Subject: Companion robot for our care-home visits

Hello,

We run companionship visits in care homes and build our own equipment. We need a companion service robot: a small wheeled machine with a touch screen, which a resident can talk to while our visitor steers it from close by. Please design the working chassis, for five a year. It will later wear a shell of up to 3 kg.

It drives on dry, level indoor floors at 0.3 m/s or more, with at least 15 mm clear beneath it. The middle of the screen should be 650 to 850 mm up, for someone in a chair. It travels in a van bay 400 mm wide, 450 mm long and 1.2 m high. One person lifts it in, so 18 kg at most without the shell.

It must run for an hour at an average of 60 W from a 12 V supply, and charge overnight, unopened, from our 14.4 V, 2 A chargers. It mustn't drive while plugged in.

We supply the 7-inch HDMI screen (four M3 holes, 157 x 115 mm) and the mini PC (117 x 112 x 51 mm, 19 V, 25 W, two M3 threads 75 mm apart). The PC's warranty holds only with its own 230 V adapter, 96 x 46 x 28 mm.

We want a latching stop button to ISO 13850, within reach from the front and from behind. It stops the wheels but leaves the conversation running, and releasing it must not set the robot off. The robot mustn't fall over if its wheels stop dead at full speed. Our technicians must be able to change a blown fuse without dismantling anything.

Materials and bought parts should stay under 700 euros, without screen and PC. A small metal fabricator will build it. He has one welder to spare, and won't buy moulds or press tools for five machines.

Regards,
Equipment manager

## Design

**A tall thing on a small footprint**

The screen height and the van bay set the problem: a screen at about 750 mm on a base that fits 400 x 450 mm. My first mass budget is 13 kg, but adding up the parts gives more. About 6.5 m of tube, nearly all of it at 0.87 kg/m, is 5.8 kg, the battery is 3.5 kg and the motors 1.1 kg. With plates, wheels, computer and leads I get close to 15 kg. I size for 18 kg, shell included.

I put two driven wheels near the front and two castors at the rear. Driven wheels in the middle with castors fore and aft would stand better against a forward push. But a rigid frame on six wheels can hang a drive wheel in the air over a dip, and it would then need suspension. A single rear castor avoids shimming, but narrows the stance. I estimate the centre of mass at 84 mm behind the axle and 264 mm high. There the half-width of support is 139 x (1 - 84/261) = 94 mm with one castor, and 118 mm with two set 150 mm apart. I take two, and a shim on each stem, nominally 0.5 mm and chosen at assembly, brings all four wheels to the floor.

The battery sits over the axle. That loads the drive wheels and lets it come out at the front, over a low lip. The price is a centre of mass close to the axle, which I return to at the end.

**Drive**

At 18 kg, a ramp of 0.5 m/s² takes 9 N, and rolling resistance at 3% takes 5 N. That is 14 N x 0.06 m / 2 = 0.42 N m a wheel. Car window-lift motors give 3 N m at 60 rpm, far more than I need, at a price that suits the 700 euros. Planetary gearmotors with encoders would hold a straighter line, but cost several times as much and need a brake. The window-lift worm holds the robot by itself. With a visitor steering, I give up the encoders. These motors are made for short runs, though, so their heat over an hour's driving has to be tested.

A wheel of 120 mm runs at 0.12 x π x 1 rev/s = 0.38 m/s. The lowest part of the motor's mounting plate is 39 mm below the axle, so a 100 mm wheel would leave 11 mm of clearance, under the 15 mm asked for. With 120 mm there are 21 mm.

The output shaft carries the wheel directly, its mid-plane 24.5 mm outside the middle of the front bush, with 20 mm between the middles of the two bushes. If the castors go light, each wheel takes 18 x 9.81 / 2 = 88 N. The front bush then sees 196 N, or 1.9 MPa on 15 x 7 mm, and the rear one 108 N, or 4.5 MPa on 8 x 3 mm. At 60 rpm that is at most 0.11 MPa·m/s, and sintered bronze bears about 1.8.

The motor ends in a pinion of nine teeth, module 2. A turned steel hub has a bore milled to the same form, engaged over 9.5 mm with 0.03 mm of play at each flank, and an M6 end screw draws it tight. Three M5 screws hold the bought wheel to the hub.

**One tube for the whole tower**

Bolted aluminium profile needs no welder, but this frame has 42 joints between tubes, and 42 sets of brackets would eat the budget. I use 25 x 25 x 1.2 mm steel tube, sawn, drilled, TIG-welded in a jig and painted. The tower is 175 mm wide and deep, with its deck at 685 mm and its post tops at 885 mm. A brace on each side, 30 degrees from upright, ties the front post to the rear end of the shelf rail and carries the rear post. Strength isn't the limit: one front post taking 50 N at the top, as a cantilever from the base, sees 50 x 798 / 830 = 48 MPa, and the steel yields at 235. Only the axle bar has a 2 mm wall, because 4 mm motor plates are welded across its ends. Every closed tube is vented for the welding gas, by a hole of its own or through an open mitre.

The frame's small steel parts are flat laser blanks, and only the battery cradle is bent. The shelves are 4 mm clear acrylic, also laser-cut. They insulate the boards, and need no tooling. Bare steel shelves would put a live joint one dropped screw from a short. Holes that meet welded tabs are 4 mm for M3, which allows 0.5 mm of weld pull each way. The screen plate is black acetal, countersunk at the back so that it lies flat on the upper posts.

**Power in separate branches**

Lead-acid gives perhaps 60% of its rating when emptied in an hour. A 7 Ah block would yield 84 x 0.6 = 50 Wh, too little for 60 W. A 12 Ah block yields 86 Wh. Lithium would be lighter, but dearer, and the 18 kg limit doesn't call for it.

A 12 to 19 V converter would be the efficient way to feed the PC, but its warranty demands the mains adapter. So I fit a 500 W inverter with a two-pole outlet. That costs some charge and puts 230 V inside the robot, on one short cord to a class II adapter.

My own power board splits the supply. One relay feeds the motors, another the inverter. The stop button sits in series with the motor relay's coil, so the PC stays alive. Once out, that relay stays out until the controller's enable line has been low for 0.5 s and rises anew. A bridge in the charger's plug also keeps it out. The board hangs under a sloping shelf on the braces, and its four fuses are pulled through a window there. The battery's fuse and the two motor fuses are in-line on their leads.

The stop button stands on a plate outside the right deck rail, clear of the screen but within the wheels' width. The charging socket is low at the rear, 113 mm up, where a tug on the lead has little leverage.

Leads climb the tower in adhesive clips. A 9.5 mm slot between the PC's shelf and the cross tube ahead of it lets thin leads through; the PC's 10 mm supply plug doesn't pass it, so that cord goes round the right shelf rail.

**Building it and getting back in**

The frame is welded from the base up, then painted. Rivet nuts, the front legs' glides, charging socket and castors follow, then motors, hubs and wheels. Next come inverter tray, PC, board shelf, inverter, adapter and battery, then the boards, the sloping shelf, switches and screen. For a change of battery, undo the strap and leads, lift it 18 mm and draw it out forwards.

**Against the email**

- Speed: met, 0.38 m/s at rated load for the 0.3 asked.
- Clearance: met, 21 mm under the motor plates and 17 mm under the castor forks and front legs.
- Screen height: met, 750 mm, within 650 to 850.
- Van bay: met as modelled, and to be measured again with stance, strips and shell settled. It is about 310 mm wide, 425 mm long and 1,040 mm high to the microphone's tip, which leaves 25 mm of the bay's length. The screen's USB lead is a short one, straight down to the hub. A longer one would loop outside the right wheel, to a width of about 350 mm, and could snag ahead of the stop button.
- Mass: met on paper, 13 kg budgeted and about 15 kg added up, of 18. To be weighed.
- Shell, 3 kg: met for frame and drive, as its 29 N is under the 50 N reckoned on one post, and the drive's 18 kg includes it. It is fixed to four M8 rivet nuts, two in the fronts of the front posts, 440 mm up, and two in the backs of the rear legs, 165 mm up.
- One hour at 60 W, 12 V: 86 Wh covers it if a new battery is run flat. But the PC is shut down at 11.2 V, and the charge drawn by then isn't shown. It has to be worked out from the battery's discharge curve at 5 A, with an allowance for age.
- Overnight charging: an hour's 5 Ah takes about 2.5 h at 2 A plus the tail. The blocking diode's voltage drop lengthens that tail, so whether one night is enough has to be timed. Each robot is to come with a four-pole plug, its bridge soldered in, to be fitted to the company's charger if it agrees; the plug isn't in the parts list yet. With that, the robot can't drive while plugged in unless a part of this lock fails, so it has to be assessed along with the stop circuit.
- Screen, PC and adapter: met, on their own holes and a tie.
- Stop button: met for reach, for the live PC and for the restart lock. The circuit is still to be assessed to ISO 13850.
- Dead stop: met by calculation, and to be tested with the shell on. On its wheels alone, tipping needs the centre of mass to rise 13 mm, and 0.38 m/s holds 7 mm. But lightly loaded, the motors may reach an estimated 0.53 m/s, which holds 14 mm, and by this simple sum it would fall over. So two legs of frame tube stand 106 mm ahead of the axle, with plastic glides 17 mm off the floor. To fall over them, it must rise √(190² + 247²) - 264 = 48 mm. The shell will raise the centre of mass, but even with its 3 kg at the post tops and over the axle, that is √(176² + 350²) - 367 = 25 mm.
- Fuses: met on the bare chassis for all seven; the shell must leave a way to them.
- Fabricator: met, as sawn tube, laser blanks and one folded sheet need one welder and no moulds or press tools.
- Cost: not costed. Window-lift motors, plain tube, flat blanks and lead-acid serve it. The parts have to be priced against the 700 euros before release.

The weak spot is a forward push. At the top, 12 to 14 N lifts the castors, as does braking at about 3 m/s², so the controller ramps at 0.5 m/s². Once the front legs have landed, 21 to 24 N there tips it over. Nobody may lean on the robot, and it mustn't back under a table edge. A resident will still reach for it, so the stance has to be worked out for a hand on its top from any side, with fold-out feet if the van bay leaves too little. It has no bumper, range sensor or encoder, and relies on the visitor's eyes. Contact strips round the base and up the back of the tower, moved onto the shell once it is worn, have to stop the wheels at a touch too light to tip the robot.

**It still tips too easily**

The stance and the contact strips aren't yet in the model that follows. Both hold up its release, and they add to a cost not yet summed.

design.py (build123d, millimetres) builds the pieces and their assembly, and ends with product, the parts list, where each made piece names the folder of its shop programs. Its other words: bodies: what moves as one, the first standing still; joins: how the copies of a body hold; joints: a tree, each at 0 in the pose drawn; couples: gears, screws, belts and cables; rolls: how it runs on the floor; cables: drawn only; order: each copy with the way it comes from, and how far; show: about six seconds of the product at work; along: threaded on before the wire is fixed; in_place: wound, tied or threaded where it sits; yearly: how many are made in a year; spec: the ratings, loads, sizes and flows of such a product; drives: what moves each axis; unit: two parts of one bought reducer or screw. Part 1 of 3:

FILE: design.py
"""Companion service robot, bare chassis: a welded tube tower on two driven wheels and two castors, with a touch screen."""
import math

from build123d import *


SIDES = (-1, 1)  # left and right, facing the screen
UP = (Align.CENTER, Align.CENTER, Align.MIN)
DOWN = (Align.CENTER, Align.CENTER, Align.MAX)
CLEAR = {3: 3.4, 4: 4.5, 5: 5.5, 6: 6.6}  # clearance holes, ISO 273 medium
PITCH = {3: 0.5, 4: 0.7, 5: 0.8, 6: 1, 8: 1.25}
PLAY_HOLE = 4  # for an M3 screw that meets a welded piece: 0.5 of play each way
# blind rivet nuts as set, by thread: hole, head, head's height, depth behind the wall's face, thread length, bore of the neck
RIVET_NUTS = {3: (5, 8, 0.8, 6.9, 3.7, 3.7), 8: (11, 16, 1.5, 12.9, 8, 9)}
SINK = 6.8  # countersink for an ISO 10642 M3 head
SHELF_SCREW_L, STANDOFF_SCREW_L, BAR_SCREW_L = 8, 10, 12  # flanged M3; 0.3 N m, which acrylic bears
STANDOFFS = {15: (7.5, 2.64), 20: (10, 3.52), 30: (8, 5.93)}  # M3, by length: thread depth, grams

# ---- Frame: y runs back from the front face of the front posts
TUBE = 25
WALL, AXLE_WALL, INSIDE_R = 1.2, 2, 0.8  # the axle bar is heavier, for the motor plates' welds
HALF = TUBE / 2
FRAME_W = 175
BAR_L = FRAME_W - 2 * TUBE
SIDE_X = (FRAME_W - TUBE) / 2
AXLE_BAR_L = 230
NOSE_Y, UPPER_POST_Y, TOWER_Y, REAR_Y = -88, 30, 175, 265
BASE_Z, SHELF_Z, MID_Z, DECK_Z, TOP_Z = 87, 240, 435, 685, 885  # top faces
BRACE_LEAN = 30
SIN, COS, TAN = (f(math.radians(BRACE_LEAN)) for f in (math.sin, math.cos, math.tan))
BRACE_FOOT_Y = REAR_Y - HALF / COS
REAR_POST_Z = SHELF_Z + (REAR_Y - TOWER_Y + HALF) / TAN
VENT = 3  # lets the welding gas out of closed tubes
BOARD_BAR_Y, SHELF_BAR_Y, SHELF_BOLT_X = 91, 132, 40
SHELF_BAR_Z = SHELF_Z - RIVET_NUTS[3][2]  # the heads of its rivet nuts are level with the rails
CASTOR_Y = 230
SHELL_NUT_ZS = (440, 165)  # in the fronts of the front posts, and in the backs of the rear legs
BATTERY_BAR_Y = 37  # a crossbar under the battery
TAB_W, TAB_L, TAB_T, TAB_HOLES, TAB_HOLE_IN = 20, 40, 3, 24, 12
TRAY_TAB_Y, BOARD_TAB_Y, PC_TAB_Y, SLOPE_TAB_Y, SCREEN_TAB_Y = 162, 22, 202, -310, 5  # the last two on the slope and on the screen plate
RAIL_Y = NOSE_Y + TUBE

# length on the centre line, mitres at start and end, holes (place, diameter in the near wall, and in the far one), wall
AXLE_BAR = (AXLE_BAR_L, 0, 0, [(AXLE_BAR_L / 2, VENT, 0)], AXLE_WALL)
CROSSBAR = (BAR_L, 0, 0, [(BAR_L / 2, VENT, 0)])
SHELF_BAR = (BAR_L, 0, 0, [(BAR_L / 2 + s * SHELF_BOLT_X, 0, RIVET_NUTS[3][0]) for s in SIDES])
BASE_RAIL = (REAR_Y - HALF - RAIL_Y, 0, -45, [(CASTOR_Y - RAIL_Y, RIVET_NUTS[8][0], 0)])
REAR_LEG = (SHELF_Z - BASE_Z, 45, -45, [(SHELL_NUT_ZS[1] - BASE_Z + HALF, RIVET_NUTS[8][0], 0)])
SHELF_RAIL = (REAR_Y - HALF - TUBE, 0, 45, [])
FRONT_POST = (DECK_Z - HALF - BASE_Z, 0, 45, [(SHELL_NUT_ZS[0] - BASE_Z, 0, RIVET_NUTS[8][0])])
DECK_RAIL = (TOWER_Y - TUBE - HALF, -45, 0, [(3 * TUBE, VENT, 0)])
BRACE = ((BRACE_FOOT_Y - TUBE) / SIN, BRACE_LEAN, BRACE_LEAN - 90, [(12 * TUBE, VENT, 0)])
REAR_POST = (TOP_Z - REAR_POST_Z, 90 - BRACE_LEAN, 0, [])
UPPER_POST = (TOP_Z - DECK_Z, 0, 0, [])

# two legs ahead of the drive wheels, which catch a forward tip on their glides
NOSE_LEG_Y, GLIDE_Z = -137.5, 17  # the glides' height off the floor
GLIDE_HEAD, GLIDE_DEEP, GLIDE_CORE, GLIDE_RIB = 5, 12, 18, 1.5
NOSE_ARM = (NOSE_Y - NOSE_LEG_Y, 0, -45, [])
NOSE_LEG = (BASE_Z - HALF - GLIDE_Z - GLIDE_HEAD, 45, 0, [])

# ---- Drive: z runs outward along the axle from the motor's mounting face, x rearward, y up
AXLE_Y = -31
TYRE_D, TYRE_W, TYRE_R = 120, 24, 2
AXLE_Z = TYRE_D / 2
GROOVES, GROOVE_W, GROOVE_DEEP = 40, 1.5, 1.5
DISC_D = 104
TYRE_KEYS, TYRE_KEY = 12, (3, 8, 16)  # pockets in the rim that the tread is moulded into: depth, width, length
RECESS_D, WEB = 88, 10
WHEEL_AT = 12
WHEEL_PCD, WHEEL_SCREWS, FIRST_SCREW, WHEEL_CLOCK = 30, 3, 60, 10  # the screws stand in the hub's teeth
PILOT_D, PILOT_H, PILOT_DEEP, PILOT_PLAY = 20, 3, 4, 0.1
HUB_D, HUB_AT = 40, 6
HUB_L = WHEEL_AT + TYRE_W - WEB - HUB_AT
HUB_MOUTH, HUB_CORE, HUB_SINK = (25, 2.5), 14, (11, 6)  # the lead-in, the bore between its teeth, and the room for the end screw's head
HUB_THREAD, HUB_DRILLED = 10, 13  # depths for the wheel's screws
TEETH, MODULE, PRESSURE_ANGLE = 9, 2, 20  # the window-lift motor's own output pinion
PINION_AT, PINION_L, PINION_PLAY, JOURNAL_D = 4, 14, 0.05, 15
PINION_THREAD, END_SCREW_L = 14, 16  # M6 in the pinion's end
PINION_BASE_R = TEETH * MODULE / 2 * math.cos(math.radians(PRESSURE_ANGLE))
HUB_DEEP = PINION_AT + PINION_L - HUB_AT
FLANK_PLAY, FLANK_TOP, FLANK_END = 0.03, 9.8, 10  # the hub's teeth follow the pinion's flanks up to this radius, and end in a half round about the next
EDGE = 0.5  # lead-in chamfers
PLATE_T = 4
MOTOR_LUGS = [(-40, -14), (20, -29), (36, 2)]
BOSS_D, NOTCH_PLAY, NOTCH_LEAN = 22, 0.5, 35
PLATE_FRONT, PLATE_TOP, PLATE_SHOULDER, PLATE_RIM = -63, 29, -28, 9

RATIO = 62
WORM_Y, WORM_Z, WORM_D, GEAR_D, GEAR_W = 27, -10, 7, 46, 10
CASE_D, CASE_FRONT, CASE_BACK, CASE_WALL = 57, -1.5, -19, 3
LUG_D, LUG_T = 14, 14
WORM_TUBE_D, WORM_TUBE_X, BRUSH_BOX_X, CAN_X, CAN_END = 17, -24, 46, 66, 119
CAN_D, CAN_FLAT, CAN_WALL = 44, 30, 1.5
CAN_SCREWS, CAN_EAR_D, CASE_RIB_XS = (40, 23), 7, (-18, -8, 2)
SPINDLE_D, SMALL_BUSH, ARMATURE_D, COMMUTATOR_D = 5, (11, 6), 22, 11
BUSH_XS = (-21, 38, 111)
STACK_X, STACK_L, BRUSH_X = 74, 30, 56
FRONT_BUSH, BACK_BUSH = (JOURNAL_D, 19, 7), (8, 12, 3)  # bore, outside, length
SEAL_CORD, SEAL_Z, CUT_OUT = 1.4, 1, (10, 3, 12)
SOCKET_Y = CAN_D / 2 + WORM_Y + 4

# ---- Castor: low 50 mm stem castor
CASTOR_D, CASTOR_W, CASTOR_TRAIL, CASTOR_HEAD, CASTOR_CUP, CASTOR_T = 50, 18, 18, 32, 6, 2
CASTOR_KING, CASTOR_AXLE, CASTOR_GAP, CASTOR_STEM, CASTOR_HEX = 12, 6, 22, 15, (13, 3)
SHIM = (8.1, 14, 0.5)  # DIN 988; its thickness is chosen so that all four wheels stand on the floor
CASTOR_H = BASE_Z - TUBE - RIVET_NUTS[8][2] - SHIM[2]

# ---- Plastic plates
SHEET, CORNER = 4, 2
SHELF_W, INVERTER_TRAY_W = 120, 168  # tray and inverter stay 5 or more from the motors' cans, for the pull of the welds
BATTERY_TRAY, INVERTER_TRAY, BOARD_SHELF, PC_SHELF = (-102, 45), (51, 238), (-57, 143), (154, REAR_Y)  # from, to in y
TRAY_NECK_W, TRAY_NECK_Y = 94, -2  # from the front posts on, the battery tray is narrow, for the strap and the cradle's lugs
DRIVER_HOLE = 20  # in the inverter tray, under each of the computer's screws
CABLE_HOLE = (-51, -18, 6)
TRAY_Z, BOARDS_Z = BASE_Z + SHEET, SHELF_Z + SHEET
# on the slope: x across, y down the braces (0 at their rear foot), z out of their upper faces
SLOPE_X, SLOPE_Y = (-107, FRAME_W / 2), (-364, -253)

# ---- Power board, solder side toward the viewer
PCB = 1.6
POWER_W, POWER_L, POWER_AT, POWER_GAP = 96, 104, (-8, -310), 30
POWER_HOLES = [(s * (POWER_W / 2 - 5), e * (POWER_L / 2 - 5)) for s in SIDES for e in (-1, 1)]
PCB_HOLE, BATTERY_WIRE_HOLE, WIRE_HOLE = 3.2, 3.75, 3
PADS = {"battery +": (28, -24), "battery -": (2, 44), "driver +": (42, 28), "driver -": (42, 37), "inverter +": (-42, 28), "inverter -": (-42, 37)}
LINK, LINK_HOLE = [(-29, -22), (21, -29)], 1.75  # a wire on the solder side that doubles the battery's copper along the fuses
PLUGS = {"controller": (-26, -POWER_L / 2), "panel": (-6, -POWER_L / 2), "charger": (14, -POWER_L / 2)}  # mouths of three unlike sockets
FUSES_AT, FUSE_PITCH = (-3, -17), 12.5  # the middle of a row of four
FUSE_WINDOW = (58, 34)  # in the sloping shelf: the fuses are pulled through it

# ---- Supply
BATTERY, BATTERY_LID, TERMINAL = (98, 151, 94), 12, (38, 12)  # 12 V 12 Ah block, 6.3 mm tabs
BATTERY_Y, TERMINAL_BASE = sum(BATTERY_TRAY) / 2, (13, 1)
CRADLE_T, CRADLE_R, CRADLE_H, CRADLE_PLAY = 2, 2, 18, 1  # sheet, bend radius, height of lips and lugs, room for the battery
CRADLE_W, CRADLE_L = (size + CRADLE_PLAY for size in BATTERY[:2])  # inside
CRADLE_LUG, CRADLE_LUG_Y, CRADLE_WINDOW = 18, 61, (66, 50)  # from the battery's middle
BATTERY_Z = TRAY_Z + CRADLE_T
BATTERY_TOP = BATTERY_Z + BATTERY[2]
STRAP_W, STRAP_T, STRAP_Y = 20, 1.5, 10
INVERTER, INVERTER_AT = (160, 80, 55), (-3, 91)
END_PLATE, END_SCREWS, FAN_Y, FAN_SCREWS = 2, (70, 44), -14, 32
INVERTER_HOLES = [(8 + s * 45, e * 25) for s in SIDES for e in (-1, 1)]
POSTS, POST_L, OUTLET = ((22, 36), (22, 18)), 20, (18, 32)  # y, z on its ends
ADAPTER, ADAPTER_AT, TIE_SLOT = (46, 96, 28), (0, 185), (4, 8)
FUSE_AT, FUSE_HOLDER = (-12, -40), (22, 20, 12)
FEED_BODY, FEED_SOCKET_L, FEED_PLUG_L, FEED_PITCH = (13.4, 8), 12, 7, 6.6  # T-plug in the driver's supply
FEED_BLADE, FEED_TAIL, MINUS_SLEEVE = (4.2, 1.3, 8), (5.2, 8), (4.4, 10, 3.2)
MOTOR_FUSE, MOTOR_FUSE_L = (22, 9, 18), 32  # an in-line holder's cap, and its length on the lead

# ---- Computer and boards
PC, PC_Y, PC_HOLES, PC_FEET = (117, 112, 47), 206, 75, 4  # two holes of VESA 75
PORT_XS, PORT_Z, PORT_PITCH = (-17, -38), 8, 11  # two columns on its back, which faces into the frame so that no plug stands out
PC_PORTS = {name: (x, PORT_Z + k * PORT_PITCH) for x, column in zip(PORT_XS, (("video", "hub", "serial"), ("power", "speaker", "microphone"))) for k, name in enumerate(column)}
BOARD_TURN, BOARD_GAP = -8, 20
UNO, UNO_AT = (68.6, 53.4), (-28, 81)
UNO_HOLES = [(-20.3, -24.2), (-19, 24), (31.8, -19.1), (31.8, 8.8)]  # the Uno's pattern, from its middle
UNO_USB = (-40.5, 11.4, 7)
DRIVER, DRIVER_AT = (62, 84.5), (24, 24)
DRIVER_HOLES = [(s * 27, e * 30) for s in SIDES for e in (-1, 1)]
TERMINAL_XS, TERMINAL_POLES, TERMINAL_Z = (-16, 0, 16), 5, 5

# ---- Screen: x across, y up, z toward the viewer
SCREEN_Z, SCREEN_GAP = 750, 15
SCREEN_PCB, SCREEN_LCD, PICTURE, SCREEN_EAR = (165, 107), (165, 101, 6.4), (154, 86, 3), 9
SCREEN_HOLES = [(s * 78.5, e * 57.5) for s in SIDES for e in (-1, 1)]  # 7-inch module, 157 x 115
TOUCH_PANEL = (163, 99, 1.6)  # on the display's bright steel frame
HDMI_Y, MICRO_Y = 41, 10
SCREEN_PLATE, SCREEN_PLATE_R = (180, 126), 6
SCREEN_TIE_Y, SMALL_HOLES = -35, [(2, 51), (31, 49)]

# ---- Switch plate: it stands out from the right deck rail, within the wheels' width, so that a palm strikes the stop button from any side
SWITCH_PLATE, SWITCH_PLATE_T, SWITCH_PLATE_AT = (62, 100), 2.5, (FRAME_W / 2, 85)  # x, y from its front corner at the rail's outer face
POST_GAP = 1
STOP_AT, STOP_HOLE = (42, 22), 22.3  # 22 mm control unit
ROCKER_AT, ROCKER_CUT = (STOP_AT[0], 82), (19.4, 13)
STOP_TRAVEL, STOP_DEEP, STOP_NUT_AT, STOP_NUT_H, ROCKER_DEEP = 5, 47, 2, 6, 20

# ---- Charging socket, a keyed GX16-4: low at the rear and level, where a pull on its lead can't tip the tower, and flush with the frame
SOCKET_PLATE, SOCKET_AT, WELD_RELIEF = 42, 26, 4  # the plate's side; the socket's distance from rear leg and crossbar
GX_HOLE, GX_PANEL = 16.2, 2  # the hole in the plate; the panel that the nut is drawn on
GX_RING = 4  # pins on the circle
GX_MID = 0  # pins in the middle, 0 or 1
GX_PC = 7.6  # pins' circle
GX_PIND = 1.5  # pin diameter
GX_THREAD = 16  # thread, pitch 1 mm
GX_FRONT = 11.5  # from the panel's back to the front end
GX_FLANGE = 19  # flange diameter
GX_FT = 2.5  # flange thickness
GX_REAR = 16  # diameter behind the flange
GX_BACK = 7.5  # from the panel's back to the insert's end
GX_CUP = 4.5  # length of the solder cups
GX_L = 23.5  # length overall
GX_INSIDE = 13.2  # bore for the plug
GX_NUT = 18  # nut across flats
GX_NUTT = 2  # nut thickness

# ---- Fittings
USB_HUB, USB_HUB_Z, USB_PORTS, USB_TIE_Z = (30, 14, 85), 520, (70, 52, 34, 16), 581
USB_A, USB_B, USB_MICRO, HDMI_A, DC_BARREL = (12, 4.5, 10), (8.4, 7.8, 9), (6.9, 1.8, 5), (13.9, 4.5, 7), (5.5, 9)  # shells: width, height, depth
USB_GRIP, CONTACT = 30, 0.04  # a plug's length; how far it spreads its socket's contact springs
SERIAL_GRIP = 45  # the serial lead's plug holds its USB to UART bridge
TIE_W, TIE_T, TIE_TAIL = 4.8, 1.3, 135
LEAD_TIE_SIZE = (3, 2.5, 1)  # the leads' diameter, and the small tie's width and thickness
TAPE_W, TAPE_T, TAPE_SHORT, TAPE_LONG = 22, 0.2, 22, 38
PATCH, PATCH_Z, SCRAP, SCRAP_AT = (20, 20), 567, (18, 10), (-78, -HALF + 1)  # tape beside the hub, and on the left brace
MIC_X, MIC_Y, MIC_W, MIC_ARCH, MIC_CROWN, MIC_NECK_Y, MIC_NECK_H = 85, (43, 185), (56, 40), 420, 8, 163, 155
CLIP_W, CLIP_L, CLIP_T, CLIP_GAP = 20, 14, 1.2, 5.2  # cable clips
BAR_CLIPS, BAR_CLIP_Z, POST_CLIPS, MOTOR_CLIP_Z, PANEL_CLIP_Z = (12, 46, -44), MID_Z - 16, (640, 480), 145, 600
LEG_CLIP_Z, BRACE_CLIPS = 165, (-80, -330)  # for the charging lead; the last two on the slope
SPEAKER_D, SPEAKER_L, SPEAKER_AT = 44, 34, (-220, -22)


# ======================================== Made pieces
def tube(length, start, end, holes, wall=WALL):
    """Square tube along x. A mitre moves the cut by tan(mitre) x y; the near wall is at -y."""
    with BuildPart() as part:
        with BuildSketch(Plane.YZ.offset(-TUBE)):
            RectangleRounded(TUBE, TUBE, INSIDE_R + wall)
            RectangleRounded(TUBE - 2 * wall, TUBE - 2 * wall, INSIDE_R, mode=Mode.SUBTRACT)
        extrude(amount=length + 2 * TUBE)
        for x, mitre, keep in ((0, start, Keep.TOP), (length, end, Keep.BOTTOM)):
            split(bisect_by=Plane((x, 0, 0), z_dir=(1, -math.tan(math.radians(mitre)), 0)), keep=keep)
        for x, *walls in holes:
            for s, d in zip(SIDES, walls):
                if d:
                    with Locations(Plane((x, s * HALF, 0), z_dir=(0, s, 0))):
                        Hole(d / 2, HALF)
    return part.part


def make_axle_bar():
    return tube(*AXLE_BAR)


def make_crossbar():
    return tube(*CROSSBAR)


def make_shelf_bar():
    return tube(*SHELF_BAR)


def make_base_rail():
    return tube(*BASE_RAIL)


def make_rear_leg():
    return tube(*REAR_LEG)


def make_shelf_rail():
    return tube(*SHELF_RAIL)


def make_front_post():
    return tube(*FRONT_POST)


def make_deck_rail():
    return tube(*DECK_RAIL)


def make_brace():
    return tube(*BRACE)


def make_rear_post():
    return tube(*REAR_POST)


def make_upper_post():
    return tube(*UPPER_POST)


def make_nose_arm():
    return tube(*NOSE_ARM)


def make_nose_leg():
    return tube(*NOSE_LEG)


def make_motor_plate():
    """Welded across the axle bar's end. The motor's boss drops into the notch, which opens up and to the rear."""
    (front_x, front_y), (low_x, low_y), (rear_x, rear_y) = MOTOR_LUGS
    notch = BOSS_D / 2 + NOTCH_PLAY
    with BuildPart() as plate:
        with BuildSketch() as outline:
            Polygon((PLATE_FRONT, PLATE_TOP), (PLATE_FRONT, front_y + PLATE_RIM), (front_x - PLATE_RIM, front_y - PLATE_RIM), (low_x + PLATE_RIM / 2, low_y - PLATE_RIM - 1),
                    (rear_x + PLATE_RIM, rear_y - PLATE_RIM), (rear_x + PLATE_RIM, rear_y + PLATE_RIM), (0, rear_y + PLATE_RIM), (PLATE_SHOULDER, PLATE_TOP), align=None)
            fillet(outline.vertices(), CORNER + 1)
            Circle(notch, mode=Mode.SUBTRACT)
            for lean in (NOTCH_LEAN, 90):
                Rectangle(CASE_D, 2 * notch, rotation=lean, align=(Align.MIN, Align.CENTER), mode=Mode.SUBTRACT)
            with Locations(*MOTOR_LUGS):
                Circle(CLEAR[6] / 2, mode=Mode.SUBTRACT)
        extrude(amount=PLATE_T)
    return plate.part


def make_shelf_tab():
    """Welded to the frame along its edge x = 0; two M3 threads take a shelf or the screen plate."""
    with BuildPart() as tab:
        with BuildSketch() as outline:
            Rectangle(TAB_W, TAB_L, align=(Align.MIN, Align.CENTER))
            fillet(outline.vertices().group_by(Axis.X)[-1], 2 * CORNER)
        extrude(amount=TAB_T)
        with Locations((TAB_HOLE_IN, 0, TAB_T)), GridLocations(0, TAB_HOLES, 1, 2):
            Hole(3 / 2)
    return tab.part


def make_switch_plate():
    """Its root laps the deck rail, ahead of the rear post."""
    (wide, long), root = SWITCH_PLATE, TOWER_Y - TUBE - POST_GAP - SWITCH_PLATE_AT[1]
    with BuildPart() as plate:
        with BuildSketch() as outline:
            Polygon((-TUBE, 0), (wide, 0), (wide, long), (POST_GAP, long), (POST_GAP, root), (-TUBE, root), align=None)
            fillet(outline.vertices().group_by(Axis.X)[-1], 5 * CORNER)
            fillet(outline.vertices().filter_by_position(Axis.X, -TUBE, POST_GAP), CORNER)
            with Locations(STOP_AT):
                Circle(STOP_HOLE / 2, mode=Mode.SUBTRACT)
            with Locations(ROCKER_AT):
                Rectangle(*ROCKER_CUT, mode=Mode.SUBTRACT)
        extrude(amount=SWITCH_PLATE_T)
    return plate.part


def make_socket_plate():
    """Welded into the corner of the right rear leg and the lowest crossbar; that corner, at the origin, is cut back for their bead."""
    with BuildPart() as plate:
        with BuildSketch() as outline:
            Rectangle(SOCKET_PLATE, SOCKET_PLATE, align=Align.MIN)
            fillet(outline.vertices().sort_by_distance((0, 0))[-1], 5 * CORNER)
            chamfer(outline.vertices().sort_by_distance((0, 0))[0], WELD_RELIEF)
            with Locations((SOCKET_AT, SOCKET_AT)):
                Circle(GX_HOLE / 2, mode=Mode.SUBTRACT)
        extrude(amount=SWITCH_PLATE_T)
    return plate.part


def channel(inside):
    """A section of the cradle: the floor, bent up at both ends."""
    with BuildSketch(mode=Mode.PRIVATE) as section:
        with Locations((0, CRADLE_H)):
            RectangleRounded(inside + 2 * CRADLE_T, 2 * CRADLE_H, CRADLE_R + CRADLE_T)
            RectangleRounded(inside, 2 * (CRADLE_H - CRADLE_T), CRADLE_R, mode=Mode.SUBTRACT)
        Rectangle(2 * inside, CRADLE_H, align=(Align.CENTER, Align.MIN), mode=Mode.INTERSECT)
    return section.sketch


def make_battery_cradle():
    """Welded onto the axle bar and a crossbar. Two lips and two lugs box the battery in, and the front lip takes a bump."""
    with BuildPart() as cradle:
        with BuildSketch(Plane.YZ):
            add(channel(CRADLE_L))
        extrude(amount=CRADLE_W / 2 - CRADLE_R, both=True)
        with BuildSketch(Plane.XZ.offset(-CRADLE_LUG_Y)):
            add(channel(CRADLE_W))
        extrude(amount=CRADLE_LUG / 2, both=True)
        fillet(cradle.edges().group_by(Axis.Z)[-1].group_by(SortBy.LENGTH)[0], 2 * CORNER)
        with BuildSketch():
            RectangleRounded(*CRADLE_WINDOW, 2 * CORNER)
        extrude(amount=CRADLE_T, mode=Mode.SUBTRACT)
    return cradle.part


def tab_screws(y):
    """The four threads of a pair of tabs."""
    return [(s * (BAR_L / 2 - TAB_HOLE_IN), y + e * TAB_HOLES / 2) for s in SIDES for e in (-1, 1)]


def turned(points, at, angle):
    """Points of a board that lies at an angle on its shelf."""
    return [tuple(Vector(*at) + Vector(*p).rotate(Axis.Z, angle))[:2] for p in points]


def shifted(points, at):
    return [(x + at[0], y + at[1]) for x, y in points]


BOARD_POSTS = turned(UNO_HOLES, UNO_AT, 90 + BOARD_TURN) + turned(DRIVER_HOLES, DRIVER_AT, BOARD_TURN)
POWER_POSTS = shifted(POWER_HOLES, POWER_AT)
INVERTER_SCREWS = shifted(INVERTER_HOLES, INVERTER_AT)
PC_SCREWS = [(s * PC_HOLES / 2, PC_Y) for s in SIDES]
SHELF_BOLTS = [(s * SHELF_BOLT_X, SHELF_BAR_Y) for s in SIDES]


def span(xs, ys):
    """A rectangle with round corners, from and to in x and y."""
    with BuildSketch(mode=Mode.PRIVATE) as sketch:
        with Locations((sum(xs) / 2, sum(ys) / 2)):
            RectangleRounded(xs[1] - xs[0], ys[1] - ys[0], CORNER)
    return sketch.sketch


def make_battery_tray():
    """Lines the cradle, whose lips and lugs keep it in its place."""
    (front, rear), wide, narrow = BATTERY_TRAY, SHELF_W / 2, TRAY_NECK_W / 2
    with BuildPart() as tray:
        with BuildSketch() as outline:
            Polygon((wide, front), (wide, TRAY_NECK_Y), (narrow, TRAY_NECK_Y), (narrow, rear), (-narrow, rear), (-narrow, TRAY_NECK_Y), (-wide, TRAY_NECK_Y), (-wide, front), align=None)
            fillet(outline.vertices(), CORNER)
        extrude(amount=SHEET)
    return tray.part


def make_inverter_tray():
    with BuildPart() as tray:
        with BuildSketch():
            add(span((-INVERTER_TRAY_W / 2, INVERTER_TRAY_W / 2), INVERTER_TRAY))
            for d, places in ((PLAY_HOLE, tab_screws(TRAY_TAB_Y)), (CLEAR[4], INVERTER_SCREWS), (DRIVER_HOLE, PC_SCREWS)):
                with Locations(*places):
                    Circle(d / 2, mode=Mode.SUBTRACT)
            with Locations(ADAPTER_AT), GridLocations(ADAPTER[0] + TIE_SLOT[0], 0, 2, 1):
                RectangleRounded(*TIE_SLOT, 1, mode=Mode.SUBTRACT)
        extrude(amount=SHEET)
    return tray.part


def make_board_shelf():
    with BuildPart() as shelf:
        with BuildSketch():
            add(span((-SHELF_W / 2, SHELF_W / 2), BOARD_SHELF))
            for d, places in ((CABLE_HOLE[2], [CABLE_HOLE[:2]]), (PLAY_HOLE, tab_screws(BOARD_TAB_Y) + SHELF_BOLTS), (CLEAR[3], BOARD_POSTS)):
                with Locations(*places):
                    Circle(d / 2, mode=Mode.SUBTRACT)
        extrude(amount=SHEET)
    return shelf.part


def make_pc_shelf():
    with BuildPart() as shelf:
        with BuildSketch():
            add(span((-SHELF_W / 2, SHELF_W / 2), PC_SHELF))
            for d, places in ((PLAY_HOLE, tab_screws(PC_TAB_Y)), (CLEAR[3], PC_SCREWS)):
                with Locations(*places):
                    Circle(d / 2, mode=Mode.SUBTRACT)
        extrude(amount=SHEET)
    return shelf.part


def make_sloping_shelf():
    with BuildPart() as shelf:
        with BuildSketch():
            add(span(SLOPE_X, SLOPE_Y))
            for d, places in ((PLAY_HOLE, tab_screws(SLOPE_TAB_Y)), (CLEAR[3], POWER_POSTS)):
                with Locations(*places):
                    Circle(d / 2, mode=Mode.SUBTRACT)
            with Locations(POWER_AT), Locations(FUSES_AT):
                RectangleRounded(*FUSE_WINDOW, 2 * CORNER, mode=Mode.SUBTRACT)
        extrude(amount=SHEET)
    return shelf.part


def make_screen_plate():
    """Its back, z = 0, lies flat on the upper posts, so the standoffs' screws are sunk."""
    with BuildPart() as plate:
        with BuildSketch():
            RectangleRounded(*SCREEN_PLATE, SCREEN_PLATE_R)
            for d, places in ((PLAY_HOLE, tab_screws(SCREEN_TAB_Y)), (CLEAR[3], SMALL_HOLES)):
                with Locations(*places):
                    Circle(d / 2, mode=Mode.SUBTRACT)
            with Locations((0, SCREEN_TIE_Y)), GridLocations(BAR_L - TIE_SLOT[0], 0, 2, 1):
                RectangleRounded(*TIE_SLOT, 1, mode=Mode.SUBTRACT)
        extrude(amount=SHEET)
        with Locations(*[Plane((x, y, 0), z_dir=(0, 0, -1)) for x, y in SCREEN_HOLES]):
            CounterSinkHole(CLEAR[3] / 2, SINK / 2, counter_sink_angle=90)
    return plate.part


def tooth_room():
    """The hub's room for one tooth of the pinion, along x."""
    flanks = [Vector(flank(r, -1)).rotate(Axis.Z, 180 / TEETH) + Vector(0, FLANK_PLAY) for r in (PINION_BASE_R, TEETH * MODULE / 2, FLANK_TOP)]
    foot, top = flanks[0].Y, flanks[-1].Y
    with BuildSketch(mode=Mode.PRIVATE) as room:
        with BuildLine():
            Polyline((0, 0), (0, foot), flanks[0])
            ThreePointArc(*flanks)
            Line(flanks[-1], (FLANK_END, top))
            RadiusArc((FLANK_END, top), (FLANK_END + top, 0), top)
            mirror(about=Plane.XZ)
        make_face()
    return room.sketch


def make_hub():
    """Its bore has the form of the motor's pinion, and the end screw draws its floor onto the pinion's end."""
    (mouth, mouth_deep), (sink, sink_deep), room = HUB_MOUTH, HUB_SINK, tooth_room()
    with BuildPart() as hub:
        Cylinder(HUB_D / 2, HUB_L, align=UP)
        with Locations((0, 0, HUB_L)):
            Cylinder((PILOT_D - PILOT_PLAY) / 2, PILOT_H, align=UP)
        Cylinder(mouth / 2, mouth_deep, align=UP, mode=Mode.SUBTRACT)
        Cylinder(HUB_CORE / 2, HUB_DEEP, align=UP, mode=Mode.SUBTRACT)
        with Locations((0, 0, HUB_L + PILOT_H)):
            CounterBoreHole(CLEAR[6] / 2, sink / 2, sink_deep)
        rings = hub.edges().filter_by(GeomType.CIRCLE)
        levels = rings.group_by(Axis.Z)
        chamfer({*levels[0], levels[1].sort_by(SortBy.RADIUS)[0], *levels[-1], *rings.group_by(SortBy.RADIUS)[-1]}, EDGE)
        with BuildSketch():
            with PolarLocations(0, TEETH):
                add(room)
        extrude(amount=HUB_DEEP, mode=Mode.SUBTRACT)
        with Locations((0, 0, HUB_L)), PolarLocations(WHEEL_PCD / 2, WHEEL_SCREWS, FIRST_SCREW):
            Hole(5 / 2, HUB_THREAD)  # M5
            Hole((5 - PITCH[5]) / 2, HUB_DRILLED)
    return hub.part


def make_power_board():
    with BuildPart() as board:
        with BuildSketch():
            Rectangle(POWER_W, POWER_L)
            with Locations(*POWER_HOLES):
                Circle(PCB_HOLE / 2, mode=Mode.SUBTRACT)
            for name, place in PADS.items():
                with Locations(place):
                    Circle((BATTERY_WIRE_HOLE if "battery" in name else WIRE_HOLE) / 2, mode=Mode.SUBTRACT)
            with Locations(*LINK):
                Circle(LINK_HOLE / 2, mode=Mode.SUBTRACT)
        extrude(amount=PCB)
    return board.part


# ======================================== Bought: drive wheel, its inner face on z = 0
def make_wheel_disc():
    floor, (deep, wide, long) = TYRE_W - WEB, TYRE_KEY
    with BuildPart() as disc:
        Cylinder(DISC_D / 2, TYRE_W, align=UP)
        Cylinder(RECESS_D / 2, floor, align=UP, mode=Mode.SUBTRACT)
        Cylinder(PILOT_D / 2, floor + PILOT_DEEP, align=UP, mode=Mode.SUBTRACT)
        rings = disc.edges().filter_by(GeomType.CIRCLE).group_by(Axis.Z)
        chamfer([level.sort_by(SortBy.RADIUS)[0] for level in rings[:2]], EDGE)
        with Locations((0, 0, TYRE_W / 2)), PolarLocations(DISC_D / 2, TYRE_KEYS):
            Box(2 * deep, wide, long, mode=Mode.SUBTRACT)
        with Locations((0, 0, TYRE_W)), PolarLocations(WHEEL_PCD / 2, WHEEL_SCREWS, FIRST_SCREW):
            Hole(CLEAR[5] / 2)
    return disc.part


def make_tyre():
    deep, wide, long = TYRE_KEY
    with BuildPart() as tyre:
        Cylinder(TYRE_D / 2, TYRE_W, align=UP)
        fillet(tyre.edges().filter_by(GeomType.CIRCLE), TYRE_R)
        with BuildSketch():
            Circle(DISC_D / 2)
            with PolarLocations(TYRE_D / 2, GROOVES, 180 / GROOVES - WHEEL_CLOCK):
                Rectangle(2 * GROOVE_DEEP, GROOVE_W)
        extrude(amount=TYRE_W, mode=Mode.SUBTRACT)
        with Locations((0, 0, TYRE_W / 2)), PolarLocations(DISC_D / 2, TYRE_KEYS):
            Box(2 * deep, wide, long)
    return tyre.part


# ======================================== Bought: window-lift motor, in the drive's frame
def on_worm(x):
    """A plane square to the armature, x along it; the plane's own x points up."""
    return Plane((x, WORM_Y, WORM_Z), x_dir=(0, 1, 0), z_dir=(1, 0, 0))


def can_section(inset):
    """The flattened round of the motor can."""
    with BuildSketch(mode=Mode.PRIVATE) as section:
        Circle(CAN_D / 2 - inset)
        Rectangle(CAN_D, CAN_FLAT - 2 * inset, mode=Mode.INTERSECT)
    return section.sketch


def make_right_gear_case():
    with BuildPart() as case:
        with BuildSketch(Plane.XY.offset(CASE_BACK)):
            Circle(CASE_D / 2)
        extrude(amount=CASE_FRONT - CASE_BACK)
        with BuildSketch(Plane.XY.offset(-LUG_T)):  # a web to each lug, and one under the worm
            for lug in MOTOR_LUGS:
                SlotCenterPoint((lug[0] / 2, lug[1] / 2), lug, LUG_D - 4)
            Polygon((0, 0), MOTOR_LUGS[-1], (BRUSH_BOX_X, WORM_Y / 2), (BRUSH_BOX_X, WORM_Y), (0, WORM_Y), align=None)
        extrude(amount=LUG_T + 2 * CASE_FRONT)
        with Locations(*MOTOR_LUGS):
            Cylinder(LUG_D / 2, LUG_T, align=DOWN)
        with Locations((0, 0, CASE_FRONT)):
            Cylinder(BOSS_D / 2, PLATE_T - 1 - CASE_FRONT, align=UP)
        with Locations(on_worm(WORM_TUBE_X)):
            Cylinder(WORM_TUBE_D / 2 - 0.2, BRUSH_BOX_X - WORM_TUBE_X, align=UP)
        with BuildSketch(Plane.XY.offset(WORM_Z)):  # the spare lug and the ribs on top
            with Locations((23, WORM_Y + 10)):
                SlotOverall(20, 11, rotation=90)
                with Locations((0, 4.5)):
                    Circle(2.5, mode=Mode.SUBTRACT)
            with Locations((BRUSH_BOX_X - 5, WORM_Y + 7)):
                Rectangle(10, 14)
            with Locations(*[(x, WORM_Y) for x in CASE_RIB_XS]):
                Rectangle(2.5, WORM_TUBE_D / 2 + 3, align=(Align.CENTER, Align.MIN))
        extrude(amount=6, both=True)
        with BuildSketch(on_worm(BRUSH_BOX_X)):
            add(can_section(0))
        extrude(amount=CAN_X - BRUSH_BOX_X)
        with Locations(on_worm(CAN_X)), GridLocations(*CAN_SCREWS, 2, 2):  # bosses for the can's screws
            Cylinder(CAN_EAR_D / 2, 8, align=DOWN)
        with Locations((BRUSH_X, SOCKET_Y - 1, WORM_Z)):  # two-pole socket, open to the rear
            Box(CAN_X - BRUSH_BOX_X, 10, 16)
            with Locations((5, 1, 0)):
                Box(10, 5, 12, mode=Mode.SUBTRACT)
        with BuildSketch(on_worm(BRUSH_BOX_X + 2)):  # the rooms for brushes, worm and wheel
            add(can_section(2))
        extrude(amount=CAN_X - BRUSH_BOX_X, mode=Mode.SUBTRACT)
        with Locations(on_worm(BUSH_XS[0])):
            Cylinder(SMALL_BUSH[0] / 2, CAN_X - BUSH_XS[0], align=UP, mode=Mode.SUBTRACT)
        with Locations((0, 0, PLATE_T - 1 - FRONT_BUSH[2])):
            Cylinder(CASE_D / 2 - CASE_WALL, -CASE_BACK, align=DOWN, mode=Mode.SUBTRACT)
            Cylinder(FRONT_BUSH[1] / 2, FRONT_BUSH[2], align=UP, mode=Mode.SUBTRACT)
        with Locations(*MOTOR_LUGS):
            Hole(6 / 2, LUG_T)  # M6
    return case.part


def make_left_gear_case():
    with BuildPart() as case:
        add(mirror(make_right_gear_case(), about=Plane.YZ, mode=Mode.PRIVATE))
    return case.part


def make_gear_cover():
    with BuildPart() as cover:
        with Locations((0, 0, CASE_BACK)):
            Cylinder(CASE_D / 2, BACK_BUSH[2] + 1, align=DOWN)
            chamfer(cover.edges().sort_by(Axis.Z)[0], 2)
            Cylinder(CASE_D / 2 - CASE_WALL, BACK_BUSH[2], align=DOWN, mode=Mode.SUBTRACT)
            Cylinder(BACK_BUSH[1] / 2 + 1, BACK_BUSH[2], align=DOWN)
            Cylinder(BACK_BUSH[1] / 2, BACK_BUSH[2], align=DOWN, mode=Mode.SUBTRACT)
    return cover.part


def make_motor_can():
    """Like the magnets, brushes, bushes and armature, it lies along z, with x up."""
    length = CAN_END - CAN_X
    with BuildPart() as can:
        extrude(can_section(0), length)
        fillet(can.edges().group_by(Axis.Z)[-1], 2)
        with GridLocations(*CAN_SCREWS, 2, 2):  # the flange's ears, and the heads of its screws
            Cylinder(CAN_EAR_D / 2, CAN_WALL, align=UP)
            Cylinder(CAN_EAR_D / 2 - 1, CAN_WALL + 2, align=UP)
        extrude(can_section(CAN_WALL), BUSH_XS[-1] - CAN_X + 2, mode=Mode.SUBTRACT)
        with Locations((0, 0, BUSH_XS[-1] - CAN_X)):
            Cylinder(SMALL_BUSH[0] / 2, SMALL_BUSH[1], align=UP, mode=Mode.SUBTRACT)
        with Locations((0, 0, length)):
            Cone(8, 6, 3, align=UP)
    return can.part


def make_magnet():
    with BuildPart() as magnet:
        with BuildSketch():
            add(can_section(CAN_WALL))
            Circle(ARMATURE_D / 2 + 0.6, mode=Mode.SUBTRACT)
            with Locations((4, 0)):
                Rectangle(CAN_D, CAN_D, align=(Align.MIN, Align.CENTER), mode=Mode.INTERSECT)
        extrude(amount=STACK_L)
    return magnet.part


def make_brush():
    with BuildPart() as brush:
        with BuildSketch():
            Rectangle(CAN_D, 5, align=(Align.MIN, Align.CENTER))
            add(can_section(2), mode=Mode.INTERSECT)
            Circle(COMMUTATOR_D / 2 + 0.05, mode=Mode.SUBTRACT)
        extrude(amount=3, both=True)
    return brush.part


def bush(bore, outside, length):
    with BuildPart() as ring:
        Cylinder(outside / 2, length, align=UP)
        Hole((bore + 0.05) / 2, length)
    return ring.part


def make_armature():
    start, end = BUSH_XS[0] + 0.1, BUSH_XS[-1] + SMALL_BUSH[1] - 0.1
    with BuildPart() as armature:
        for d, x, length in ((SPINDLE_D, start, end - start), (WORM_D, -14, 28), (COMMUTATOR_D, BRUSH_X - 6, 12), (ARMATURE_D - 4, STACK_X - 6, STACK_L + 12), (ARMATURE_D, STACK_X, STACK_L)):
            with Locations((0, 0, x)):  # spindle, worm, commutator, winding, laminations
                Cylinder(d / 2, length, align=UP)
    return armature.part


def make_worm_wheel():
    with BuildPart() as wheel:
        with Locations((0, 0, WORM_Z)):
            Cylinder(GEAR_D / 2, GEAR_W)
            Hole(JOURNAL_D / 2)
            Cylinder(GEAR_D / 2 - 5, GEAR_W / 2, align=UP, mode=Mode.SUBTRACT)
    return wheel.part


def make_drive_cushion():
    with BuildPart() as cushion:
        with Locations((0, 0, WORM_Z)):
            Cylinder(GEAR_D / 2 - 5, GEAR_W / 2, align=UP)
            Hole(JOURNAL_D / 2)
    return cushion.part


def flank(r, side):
    """The point at radius r on one side of the pinion's tooth gap that lies along x: an involute, and radial below its base circle."""
    pressure, here = math.radians(PRESSURE_ANGLE), math.acos(min(1, PINION_BASE_R / r))
    angle = math.pi / (2 * TEETH) + math.tan(here) - here - math.tan(pressure) + pressure
    return r * math.cos(angle), side * r * math.sin(angle)


def tooth_gap():
    pitch = TEETH * MODULE / 2
    with BuildSketch(mode=Mode.PRIVATE) as gap:
        with BuildLine():
            for s in SIDES:
                Polyline((pitch - 1.25 * MODULE, 0), flank(pitch - 1.25 * MODULE, s), flank(PINION_BASE_R, s))
                ThreePointArc(flank(PINION_BASE_R, s), flank(pitch + MODULE / 2, s), flank(pitch + MODULE, s))
                Line(flank(pitch + MODULE, s), (pitch + 2 * MODULE, 0))
        make_face()
    return gap.sketch


def make_output_shaft():
    heel = CASE_BACK + 0.1
    with BuildPart() as shaft:
        with Locations((0, 0, heel)):
            Cylinder(BACK_BUSH[0] / 2, BACK_BUSH[2] - 0.2, align=DOWN)
            Cylinder(JOURNAL_D / 2, PINION_AT - heel, align=UP)
        with Locations((0, 0, WORM_Z + GEAR_W / 2)):
            Cylinder(GEAR_D / 2 - 6, 0.9, align=UP)  # drive plate, which also takes the end thrust
        with Locations((0, 0, PINION_AT)):
            Cylinder(((TEETH + 2) * MODULE - PINION_PLAY) / 2, PINION_L, align=UP)
        chamfer(shaft.edges().sort_by(Axis.Z)[-1], EDGE)
        with BuildSketch(Plane.XZ):  # the O-ring's groove
            with Locations((JOURNAL_D / 2, SEAL_Z)):
                Rectangle(2 * SEAL_CORD, 1.3 * SEAL_CORD)
        revolve(axis=Axis.Z, mode=Mode.SUBTRACT)
        gap = tooth_gap()
        with BuildSketch(Plane.XY.offset(PINION_AT)):
            with PolarLocations(0, TEETH, 180 / TEETH):
                add(gap)
        extrude(amount=PINION_L, mode=Mode.SUBTRACT)
        with Locations((0, 0, PINION_AT + PINION_L)):
            Hole(6 / 2, PINION_THREAD)  # M6
    return shaft.part


def make_shaft_seal():
    with BuildPart() as seal:
        Torus((JOURNAL_D - SEAL_CORD) / 2 + 0.1, SEAL_CORD / 2 + 0.15)
    return seal.part


def make_thermal_cut_out():
    """A bimetal switch on the wall of the brush box, in series with the brushes."""
    with BuildPart() as cut_out:
        with Locations((0, CAN_FLAT / 2 - 2, 0)):
            Box(*CUT_OUT, align=(Align.CENTER, Align.MAX, Align.CENTER))
        fillet(cut_out.edges().filter_by(Axis.Z).group_by(Axis.Y)[0], 1)
    return cut_out.part


# ======================================== Bought: castor, trailing toward +x
def make_castor_head():
    with BuildPart() as head:
        with Locations((0, 0, -CASTOR_CUP)):
            Cylinder(CASTOR_HEAD / 2, CASTOR_CUP - CASTOR_HEX[1], align=UP)
        fillet(head.edges().sort_by(Axis.Z)[-1], CASTOR_T)
        with BuildSketch():  # flats for the spanner that screws it in
            RegularPolygon(CASTOR_HEX[0] / 2, 6, major_radius=False)
        extrude(amount=-CASTOR_HEX[1])
        Cylinder(CASTOR_KING / 2, CASTOR_CUP + CASTOR_T + 2.4, align=DOWN)
        with Locations((0, 0, -CASTOR_CUP - CASTOR_T - 0.4)):
            Cylinder(CASTOR_KING / 2 + 2.5, 2, align=DOWN)  # the king pin's riveted end
        Cylinder(8 / 2, CASTOR_STEM, align=UP)
        chamfer(head.edges().sort_by(Axis.Z)[-1], 1)
    return head.part


def make_castor_fork():
    top, axle = -CASTOR_CUP - 0.2, CASTOR_D / 2 - CASTOR_H
    with BuildPart() as fork:
        with BuildSketch(Plane.XY.offset(top)):
            Circle(CASTOR_HEAD / 2)
            Rectangle(CASTOR_HEAD * 0.7, CASTOR_GAP + 2 * CASTOR_T)
            Circle(CASTOR_KING / 2 + 0.1, mode=Mode.SUBTRACT)
        extrude(amount=-CASTOR_T)
        for s in SIDES:
            with BuildSketch(Plane.XZ.offset(s * (CASTOR_GAP + CASTOR_T) / 2)):
                with Locations((0, top - CASTOR_T / 2)):
                    Rectangle(CASTOR_HEAD * 0.7, CASTOR_T)
                with Locations((CASTOR_TRAIL, axle)):
                    Circle(CASTOR_AXLE * 1.3)
                make_hull()
            extrude(amount=CASTOR_T / 2, both=True)
        with Locations(Location((CASTOR_TRAIL, 0, axle), (90, 0, 0))):
            Cylinder(CASTOR_AXLE * 0.85, CASTOR_GAP + 2 * CASTOR_T + 4)  # axle heads
            Cylinder(CASTOR_AXLE * 0.85, CASTOR_GAP, mode=Mode.SUBTRACT)
            Cylinder(CASTOR_AXLE / 2, CASTOR_GAP)
    return fork.part


def make_castor_wheel():
    with BuildPart() as wheel:
        with Locations(Location((CASTOR_TRAIL, 0, CASTOR_D / 2 - CASTOR_H), (90, 0, 0))):
            Cylinder(CASTOR_D / 2, CASTOR_W)
            fillet(wheel.edges().filter_by(GeomType.CIRCLE), CASTOR_W / 4)
            Cylinder(CASTOR_D * 0.36, CASTOR_W, mode=Mode.SUBTRACT)
            Cylinder(CASTOR_D * 0.36, CASTOR_W / 2)
            Cylinder(CASTOR_AXLE + 1, CASTOR_GAP - 0.4)
            Cylinder(CASTOR_AXLE / 2 + 0.1, CASTOR_GAP, mode=Mode.SUBTRACT)
    return wheel.part


# ======================================== Bought: supply, computer, boards, screen
def make_battery():
    wide, long, high = BATTERY
    with BuildPart() as battery:
        with BuildSketch():
            RectangleRounded(wide - 1, long - 1, 3)
        extrude(amount=high - BATTERY_LID)
        with BuildSketch(Plane.XY.offset(high)):
            RectangleRounded(wide, long, 3)
        extrude(amount=-BATTERY_LID)
        with Locations((0, 0, high)):
            Box(wide - 50, long - 16, 0.6, mode=Mode.SUBTRACT)  # the vent cover
        y = TERMINAL[1] - long / 2
        with BuildSketch(Plane.XY.offset(high)):  # the terminals' sealed bases
            with Locations((0, y - 2)), GridLocations(2 * TERMINAL[0], 0, 2, 1):
                RectangleRounded(TERMINAL_BASE[0], TERMINAL_BASE[0], 1)
        extrude(amount=TERMINAL_BASE[1])
        with BuildSketch(Plane.YZ) as tab:
            Polygon((y - 4, high), (y, high), (y, high + 3.6), (y + 10, high + 3.6), (y + 10, high + 4.4), (y - 4, high + 4.4), align=None)
        for s in SIDES:
            extrude(tab.sketch.moved(Pos(s * TERMINAL[0] - 6.3 / 2, 0, 0)), 6.3, dir=(1, 0, 0))
    return battery.part


def make_battery_strap():
    """Drawn tight round battery, tray and cradle; its end goes through a ring and is pressed back on itself. z runs across it, y up."""
    lid, body, floor, top = BATTERY[0] / 2, (BATTERY[0] - 1) / 2, CRADLE_W / 2 - CRADLE_R, BATTERY_TOP - BASE_Z
    half = [(floor, 0), (body, BATTERY_Z - BASE_Z), (lid, top - BATTERY_LID), (lid, top)]
    with BuildPart() as strap:
        with BuildSketch():
            inside = Polygon(*half, *[(-x, y) for x, y in reversed(half)], align=None, mode=Mode.PRIVATE)
            add(offset(inside, STRAP_T, mode=Mode.PRIVATE))
            add(inside, mode=Mode.SUBTRACT)
            with Locations((lid - STRAP_W / 2, top + STRAP_T)):
                Rectangle(BATTERY[0] - STRAP_W, STRAP_T, align=(Align.MAX, Align.MIN))
        extrude(amount=STRAP_W / 2, both=True)
        with Locations((lid - STRAP_W / 2, top)):
            Box(10, 3 * STRAP_T, STRAP_W + 6, align=(Align.CENTER, Align.MIN, Align.CENTER))  # the ring
    return strap.part


def make_inverter():
    long, wide, high = INVERTER
    with BuildPart() as inverter:
        with BuildSketch(Plane.YZ) as section:
            Rectangle(wide, high, align=(Align.CENTER, Align.MIN))
            chamfer(section.vertices().group_by(Axis.Y)[-1], 4)
            with Locations(*[(s * y, high) for s in SIDES for y in (22, 26, 30, 34)]):  # cooling ribs
                Rectangle(1.5, 3, mode=Mode.SUBTRACT)
            with Locations((0, high / 2 - 2)), GridLocations(wide, 5, 2, 8):
                Rectangle(3, 2, mode=Mode.SUBTRACT)
        extrude(amount=long / 2, both=True)
        for s in SIDES:  # the end plates' seams and screws
            with BuildSketch(Plane.YZ.offset(s * (long / 2 - END_PLATE))):
                with Locations((0, high / 2)):
                    Rectangle(wide, high)
                    RectangleRounded(wide - 4, high - 4, 6, mode=Mode.SUBTRACT)
            extrude(amount=0.2, both=True, mode=Mode.SUBTRACT)
            with Locations(Plane((s * long / 2, 0, high / 2), x_dir=(0, 1, 0), z_dir=(s, 0, 0))):
                with GridLocations(*END_SCREWS, 2, 2):
                    Cone(2.5, 1.8, 1.5, align=UP)
        with Locations(Plane((-long / 2, FAN_Y, high / 2), x_dir=(0, 1, 0), z_dir=(-1, 0, 0))), GridLocations(FAN_SCREWS, FAN_SCREWS, 2, 2):
            Cone(2.5, 1.8, 1.5, align=UP)
        with BuildSketch(Plane.YZ.offset(-long / 2)):  # fan grille
            with Locations((FAN_Y, high / 2)):
                for r in (19, 13, 7):
                    Circle(r)
                    Circle(r - 4, mode=Mode.SUBTRACT)
                for angle in (45, 135):
                    Rectangle(40, 2, rotation=angle, mode=Mode.SUBTRACT)
        extrude(amount=4, mode=Mode.SUBTRACT)
        with Locations(Plane.YZ.offset(long / 2)), Locations(OUTLET), GridLocations(19, 0, 2, 1):
            Hole(4 / 2, 19)  # outlet for a CEE 7/16 plug
        with Locations(*INVERTER_HOLES):
            Cylinder(4 / 2, 8, align=UP, mode=Mode.SUBTRACT)
    return inverter.part


def make_binding_post():
    with BuildPart() as post:
        Cylinder(7, 4, align=UP)
        Cylinder(3, POST_L, align=UP)
        with Locations((0, 0, POST_L)):
            Cylinder(7, 12, align=DOWN)
            with PolarLocations(7, 8):
                Cylinder(1.2, 12, align=DOWN, mode=Mode.SUBTRACT)
    return post.part


def make_adapter():
    with BuildPart() as adapter:
        Box(*ADAPTER, align=UP)
        fillet(adapter.edges().filter_by(Axis.Y), 3)
    return adapter.part

def make_fuse_holder():
    with BuildPart() as holder:
        Box(*FUSE_HOLDER, align=UP)
        fillet(holder.edges().filter_by(Axis.Z), 3)
        chamfer(holder.edges().group_by(Axis.Z)[-1], 1)
    return holder.part


def make_motor_fuse():
    """In-line holder for a mini blade fuse: its lead runs along z, and its cap points to +x."""
    with BuildPart() as holder:
        Box(*MOTOR_FUSE, align=(Align.MIN, Align.CENTER, Align.CENTER))
        fillet(holder.edges().filter_by(Axis.X), 2)
        chamfer(holder.edges().group_by(Axis.X)[-1], 1)
        Cylinder(MOTOR_FUSE[1] / 2 - 1, MOTOR_FUSE_L)
        Hole(3.2 / 2)
    return holder.part


def make_mini_pc():
    wide, deep, high = PC
    with BuildPart() as pc:
        with BuildSketch():
            RectangleRounded(wide, deep, 12)
        extrude(amount=high)
        chamfer(pc.edges().group_by(Axis.Z)[-1], 1.5)
        with BuildSketch(Plane.XY.offset(high - 6)):  # the lid's seam
            RectangleRounded(wide + 2, deep + 2, 13)
            RectangleRounded(wide - 1.2, deep - 1.2, 11.4, mode=Mode.SUBTRACT)
        extrude(amount=0.8, mode=Mode.SUBTRACT)
        for name, (x, z) in PC_PORTS.items():
            with Locations(Location((x, deep / 2, z), (-90, 0, 0))):
                if name == "power":
                    Hole(DC_BARREL[0] / 2, DC_BARREL[1])
                else:
                    Box(*(HDMI_A if name == "video" else USB_A), align=DOWN, mode=Mode.SUBTRACT)
        with Locations((wide / 6, deep / 2, 20)), GridLocations(7, 0, 7, 1):  # air outlet
            Box(4, 6, 24, mode=Mode.SUBTRACT)
        with Locations((0, 0, 18)), GridLocations(wide, 6, 2, 10):  # air inlets
            Box(3, 3, 18, mode=Mode.SUBTRACT)
        with Locations(Location((0, -deep / 2, 22), (90, 0, 0))):  # front: two USB ports and the power button
            with Locations((-24, 0), (-6, 0)):
                Box(*USB_A, align=DOWN, mode=Mode.SUBTRACT)
            with Locations((32, 0)):
                Hole(4.5, 0.6)
        with GridLocations(PC_HOLES, 0, 2, 1):
            Box(14, 26, PC_FEET, align=DOWN)  # two feet, tapped M3
            with Locations((0, 0, -PC_FEET)):
                Cylinder(3 / 2, 8, align=UP, mode=Mode.SUBTRACT)
    return pc.part


def make_controller():
    """Uno-type board: USB and supply sockets toward -x."""
    with BuildPart() as board:
        with BuildSketch():
            RectangleRounded(*UNO, 1.5)
            with Locations(*UNO_HOLES):
                Circle(PCB_HOLE / 2, mode=Mode.SUBTRACT)
        extrude(amount=PCB)
        for x, y, size in ((UNO_USB[0] + 8, UNO_USB[1], (16, 12, 11)), (-31, -18, (14, 9, 11)), (12, -10, (36, 9, 7)), (8, 24.1, (46, 2.5, 8.5)), (12, -24.1, (36, 2.5, 8.5)), (-14, -1, (11, 4.5, 3.5)), (-29, 22, (6, 6, 4)), (-14, 9, (5, 5, 1)), (30, 0, (5, 7.5, 8))):
            with Locations((x, y, PCB)):  # USB, jack, processor, two headers, crystal, reset, bridge, programming header
                Box(*size, align=UP)
        with Locations((8, 9, PCB)), GridLocations(6, 6, 5, 3):  # chip resistors and lamps
            Box(3, 1.5, 0.8, align=UP)
        with Locations((-13, -16, PCB)), GridLocations(7, 0, 2, 1):
            Cylinder(3.1, 5.5, align=UP)
        with Locations(Plane(UNO_USB, x_dir=(0, 1, 0), z_dir=(-1, 0, 0))):
            Box(*USB_B, align=DOWN, mode=Mode.SUBTRACT)
    return board.part


def make_motor_driver():
    """Two H-bridges: terminals toward -y, logic header toward +y."""
    with BuildPart() as board:
        with BuildSketch():
            RectangleRounded(*DRIVER, 3)
            with Locations(*DRIVER_HOLES):
                Circle(PCB_HOLE / 2, mode=Mode.SUBTRACT)
        extrude(amount=PCB)
        with Locations((0, 0, PCB)):
            with Locations((0, -8)), GridLocations(36, 0, 2, 1), GridLocations(9, 12, 2, 2):
                Box(6.5, 9, 2.3, align=UP)  # eight transistors
            with Locations((0, -12)), GridLocations(0, 13, 1, 2):
                Cylinder(5, 12, align=UP)  # bulk capacitors
            with Locations((0, 16)), GridLocations(14, 0, 3, 1):
                Box(6, 9, 1.6, align=UP)  # gate drivers and logic
            with Locations((0, 7), (0, 22.8)), GridLocations(4.5, 0, 10, 1):
                Box(3, 1.5, 0.8, align=UP)  # chip resistors and lamps
            with Locations((0, -6)), GridLocations(17, 5, 2, 5), GridLocations(3, 0, 2, 1):
                Box(1.5, 3, 0.8, align=UP)
            with Locations((0, 28)), GridLocations(10, 0, 4, 1):
                Box(6, 6, 3.5, align=UP)  # test buttons
            with Locations((0, DRIVER[1] / 2 - 4)):
                Box(15, 5, 8, align=UP)
    return board.part


def make_terminal_block():
    with BuildPart() as block:
        Box(2 * TERMINAL_POLES + 1, 8, 11, align=UP)
        chamfer(block.edges().filter_by(Axis.X).group_by(Axis.Z)[-1], 1.2)
        with GridLocations(TERMINAL_POLES, 0, 2, 1):
            with Locations((0, 0, 11)):
                Hole(1.7, 2)
            with Locations((0, -4, TERMINAL_Z - PCB)):
                Box(3.6, 8, 3.6, mode=Mode.SUBTRACT)
    return block.part


def make_screen_board():
    with BuildPart() as board:
        with BuildSketch():
            Rectangle(*SCREEN_PCB)
            with GridLocations(2 * SCREEN_HOLES[-1][0], 0, 2, 1):
                SlotCenterToCenter(2 * SCREEN_HOLES[-1][1], SCREEN_EAR, rotation=90)
            with Locations(*SCREEN_HOLES):
                Circle(PCB_HOLE / 2, mode=Mode.SUBTRACT)
        extrude(amount=PCB)
        for y, shell in ((HDMI_Y, HDMI_A), (MICRO_Y, USB_MICRO)):
            with Locations(screen_port(y, shell)):
                Box(shell[0] + 1.2, shell[1] + 1.6, shell[2] + 2, align=DOWN)
                Box(*shell, align=DOWN, mode=Mode.SUBTRACT)
        with Locations((30, 10)):
            Box(14, 14, 1.5, align=DOWN)  # video controller
    return board.part


def screen_port(y, shell):
    """The mouth of a socket on the back of the screen's right edge."""
    return Plane((SCREEN_PCB[0] / 2 + 0.5, y, -shell[1] / 2 - 0.8), x_dir=(0, 1, 0), z_dir=(1, 0, 0))


def make_screen_frame():
    with BuildPart() as frame:
        Box(*SCREEN_LCD[:2], SCREEN_LCD[2] - TOUCH_PANEL[2], align=UP)
        fillet(frame.edges().filter_by(Axis.Z), 1)
        chamfer(frame.edges().group_by(Axis.Z)[-1], 0.4)
    return frame.part


def make_screen_bezel():
    with BuildPart() as bezel:
        Box(*TOUCH_PANEL, align=DOWN)
        with Locations((0, PICTURE[2])):
            Box(*PICTURE[:2], 1, align=DOWN, mode=Mode.SUBTRACT)
    return bezel.part


def make_screen_glass():
    with BuildPart() as glass:
        Box(*PICTURE[:2], 1, align=DOWN)
    return glass.part


# ======================================== Bought: switches and fittings
def make_stop_body():
    with BuildPart() as body:
        Cylinder(29.5 / 2, 11, align=UP)
        fillet(body.edges().group_by(Axis.Z)[-1], 1.2)
        Cylinder(22 / 2, 13, align=DOWN)
        with Locations((0, 0, 11)):
            Hole(9.15, STOP_TRAVEL + 0.8)
    return body.part


def make_stop_head():
    with BuildPart() as head:
        with Locations((0, 0, 20)):
            Cylinder(40 / 2, 19, align=UP)
            fillet(head.edges().group_by(Axis.Z)[-1], 9.5)
            fillet(head.edges().group_by(Axis.Z)[0], 1.5)
            Cylinder(9, 9.8, align=DOWN)
    return head.part


def make_stop_nut():
    with BuildPart() as nut:
        with BuildSketch(Plane.XY.offset(-STOP_NUT_AT)):
            Circle(29 / 2)
            with PolarLocations(29 / 2, 12):
                Circle(1.4, mode=Mode.SUBTRACT)
            Circle(22 / 2, mode=Mode.SUBTRACT)
        extrude(amount=-STOP_NUT_H)
    return nut.part


def make_stop_contacts():
    with BuildPart() as contacts:
        with Locations((0, 0, -13)):
            Box(29.5, 29.5, 6, align=DOWN)
            fillet(contacts.edges().filter_by(Axis.Z), 2)
            Box(9.7, 38, STOP_DEEP - 13, align=DOWN)
        with Locations((0, 0, -STOP_DEEP)), GridLocations(0, 28, 1, 2):
            Cylinder(3.2, 2, align=UP, mode=Mode.SUBTRACT)  # terminal screws
    return contacts.part
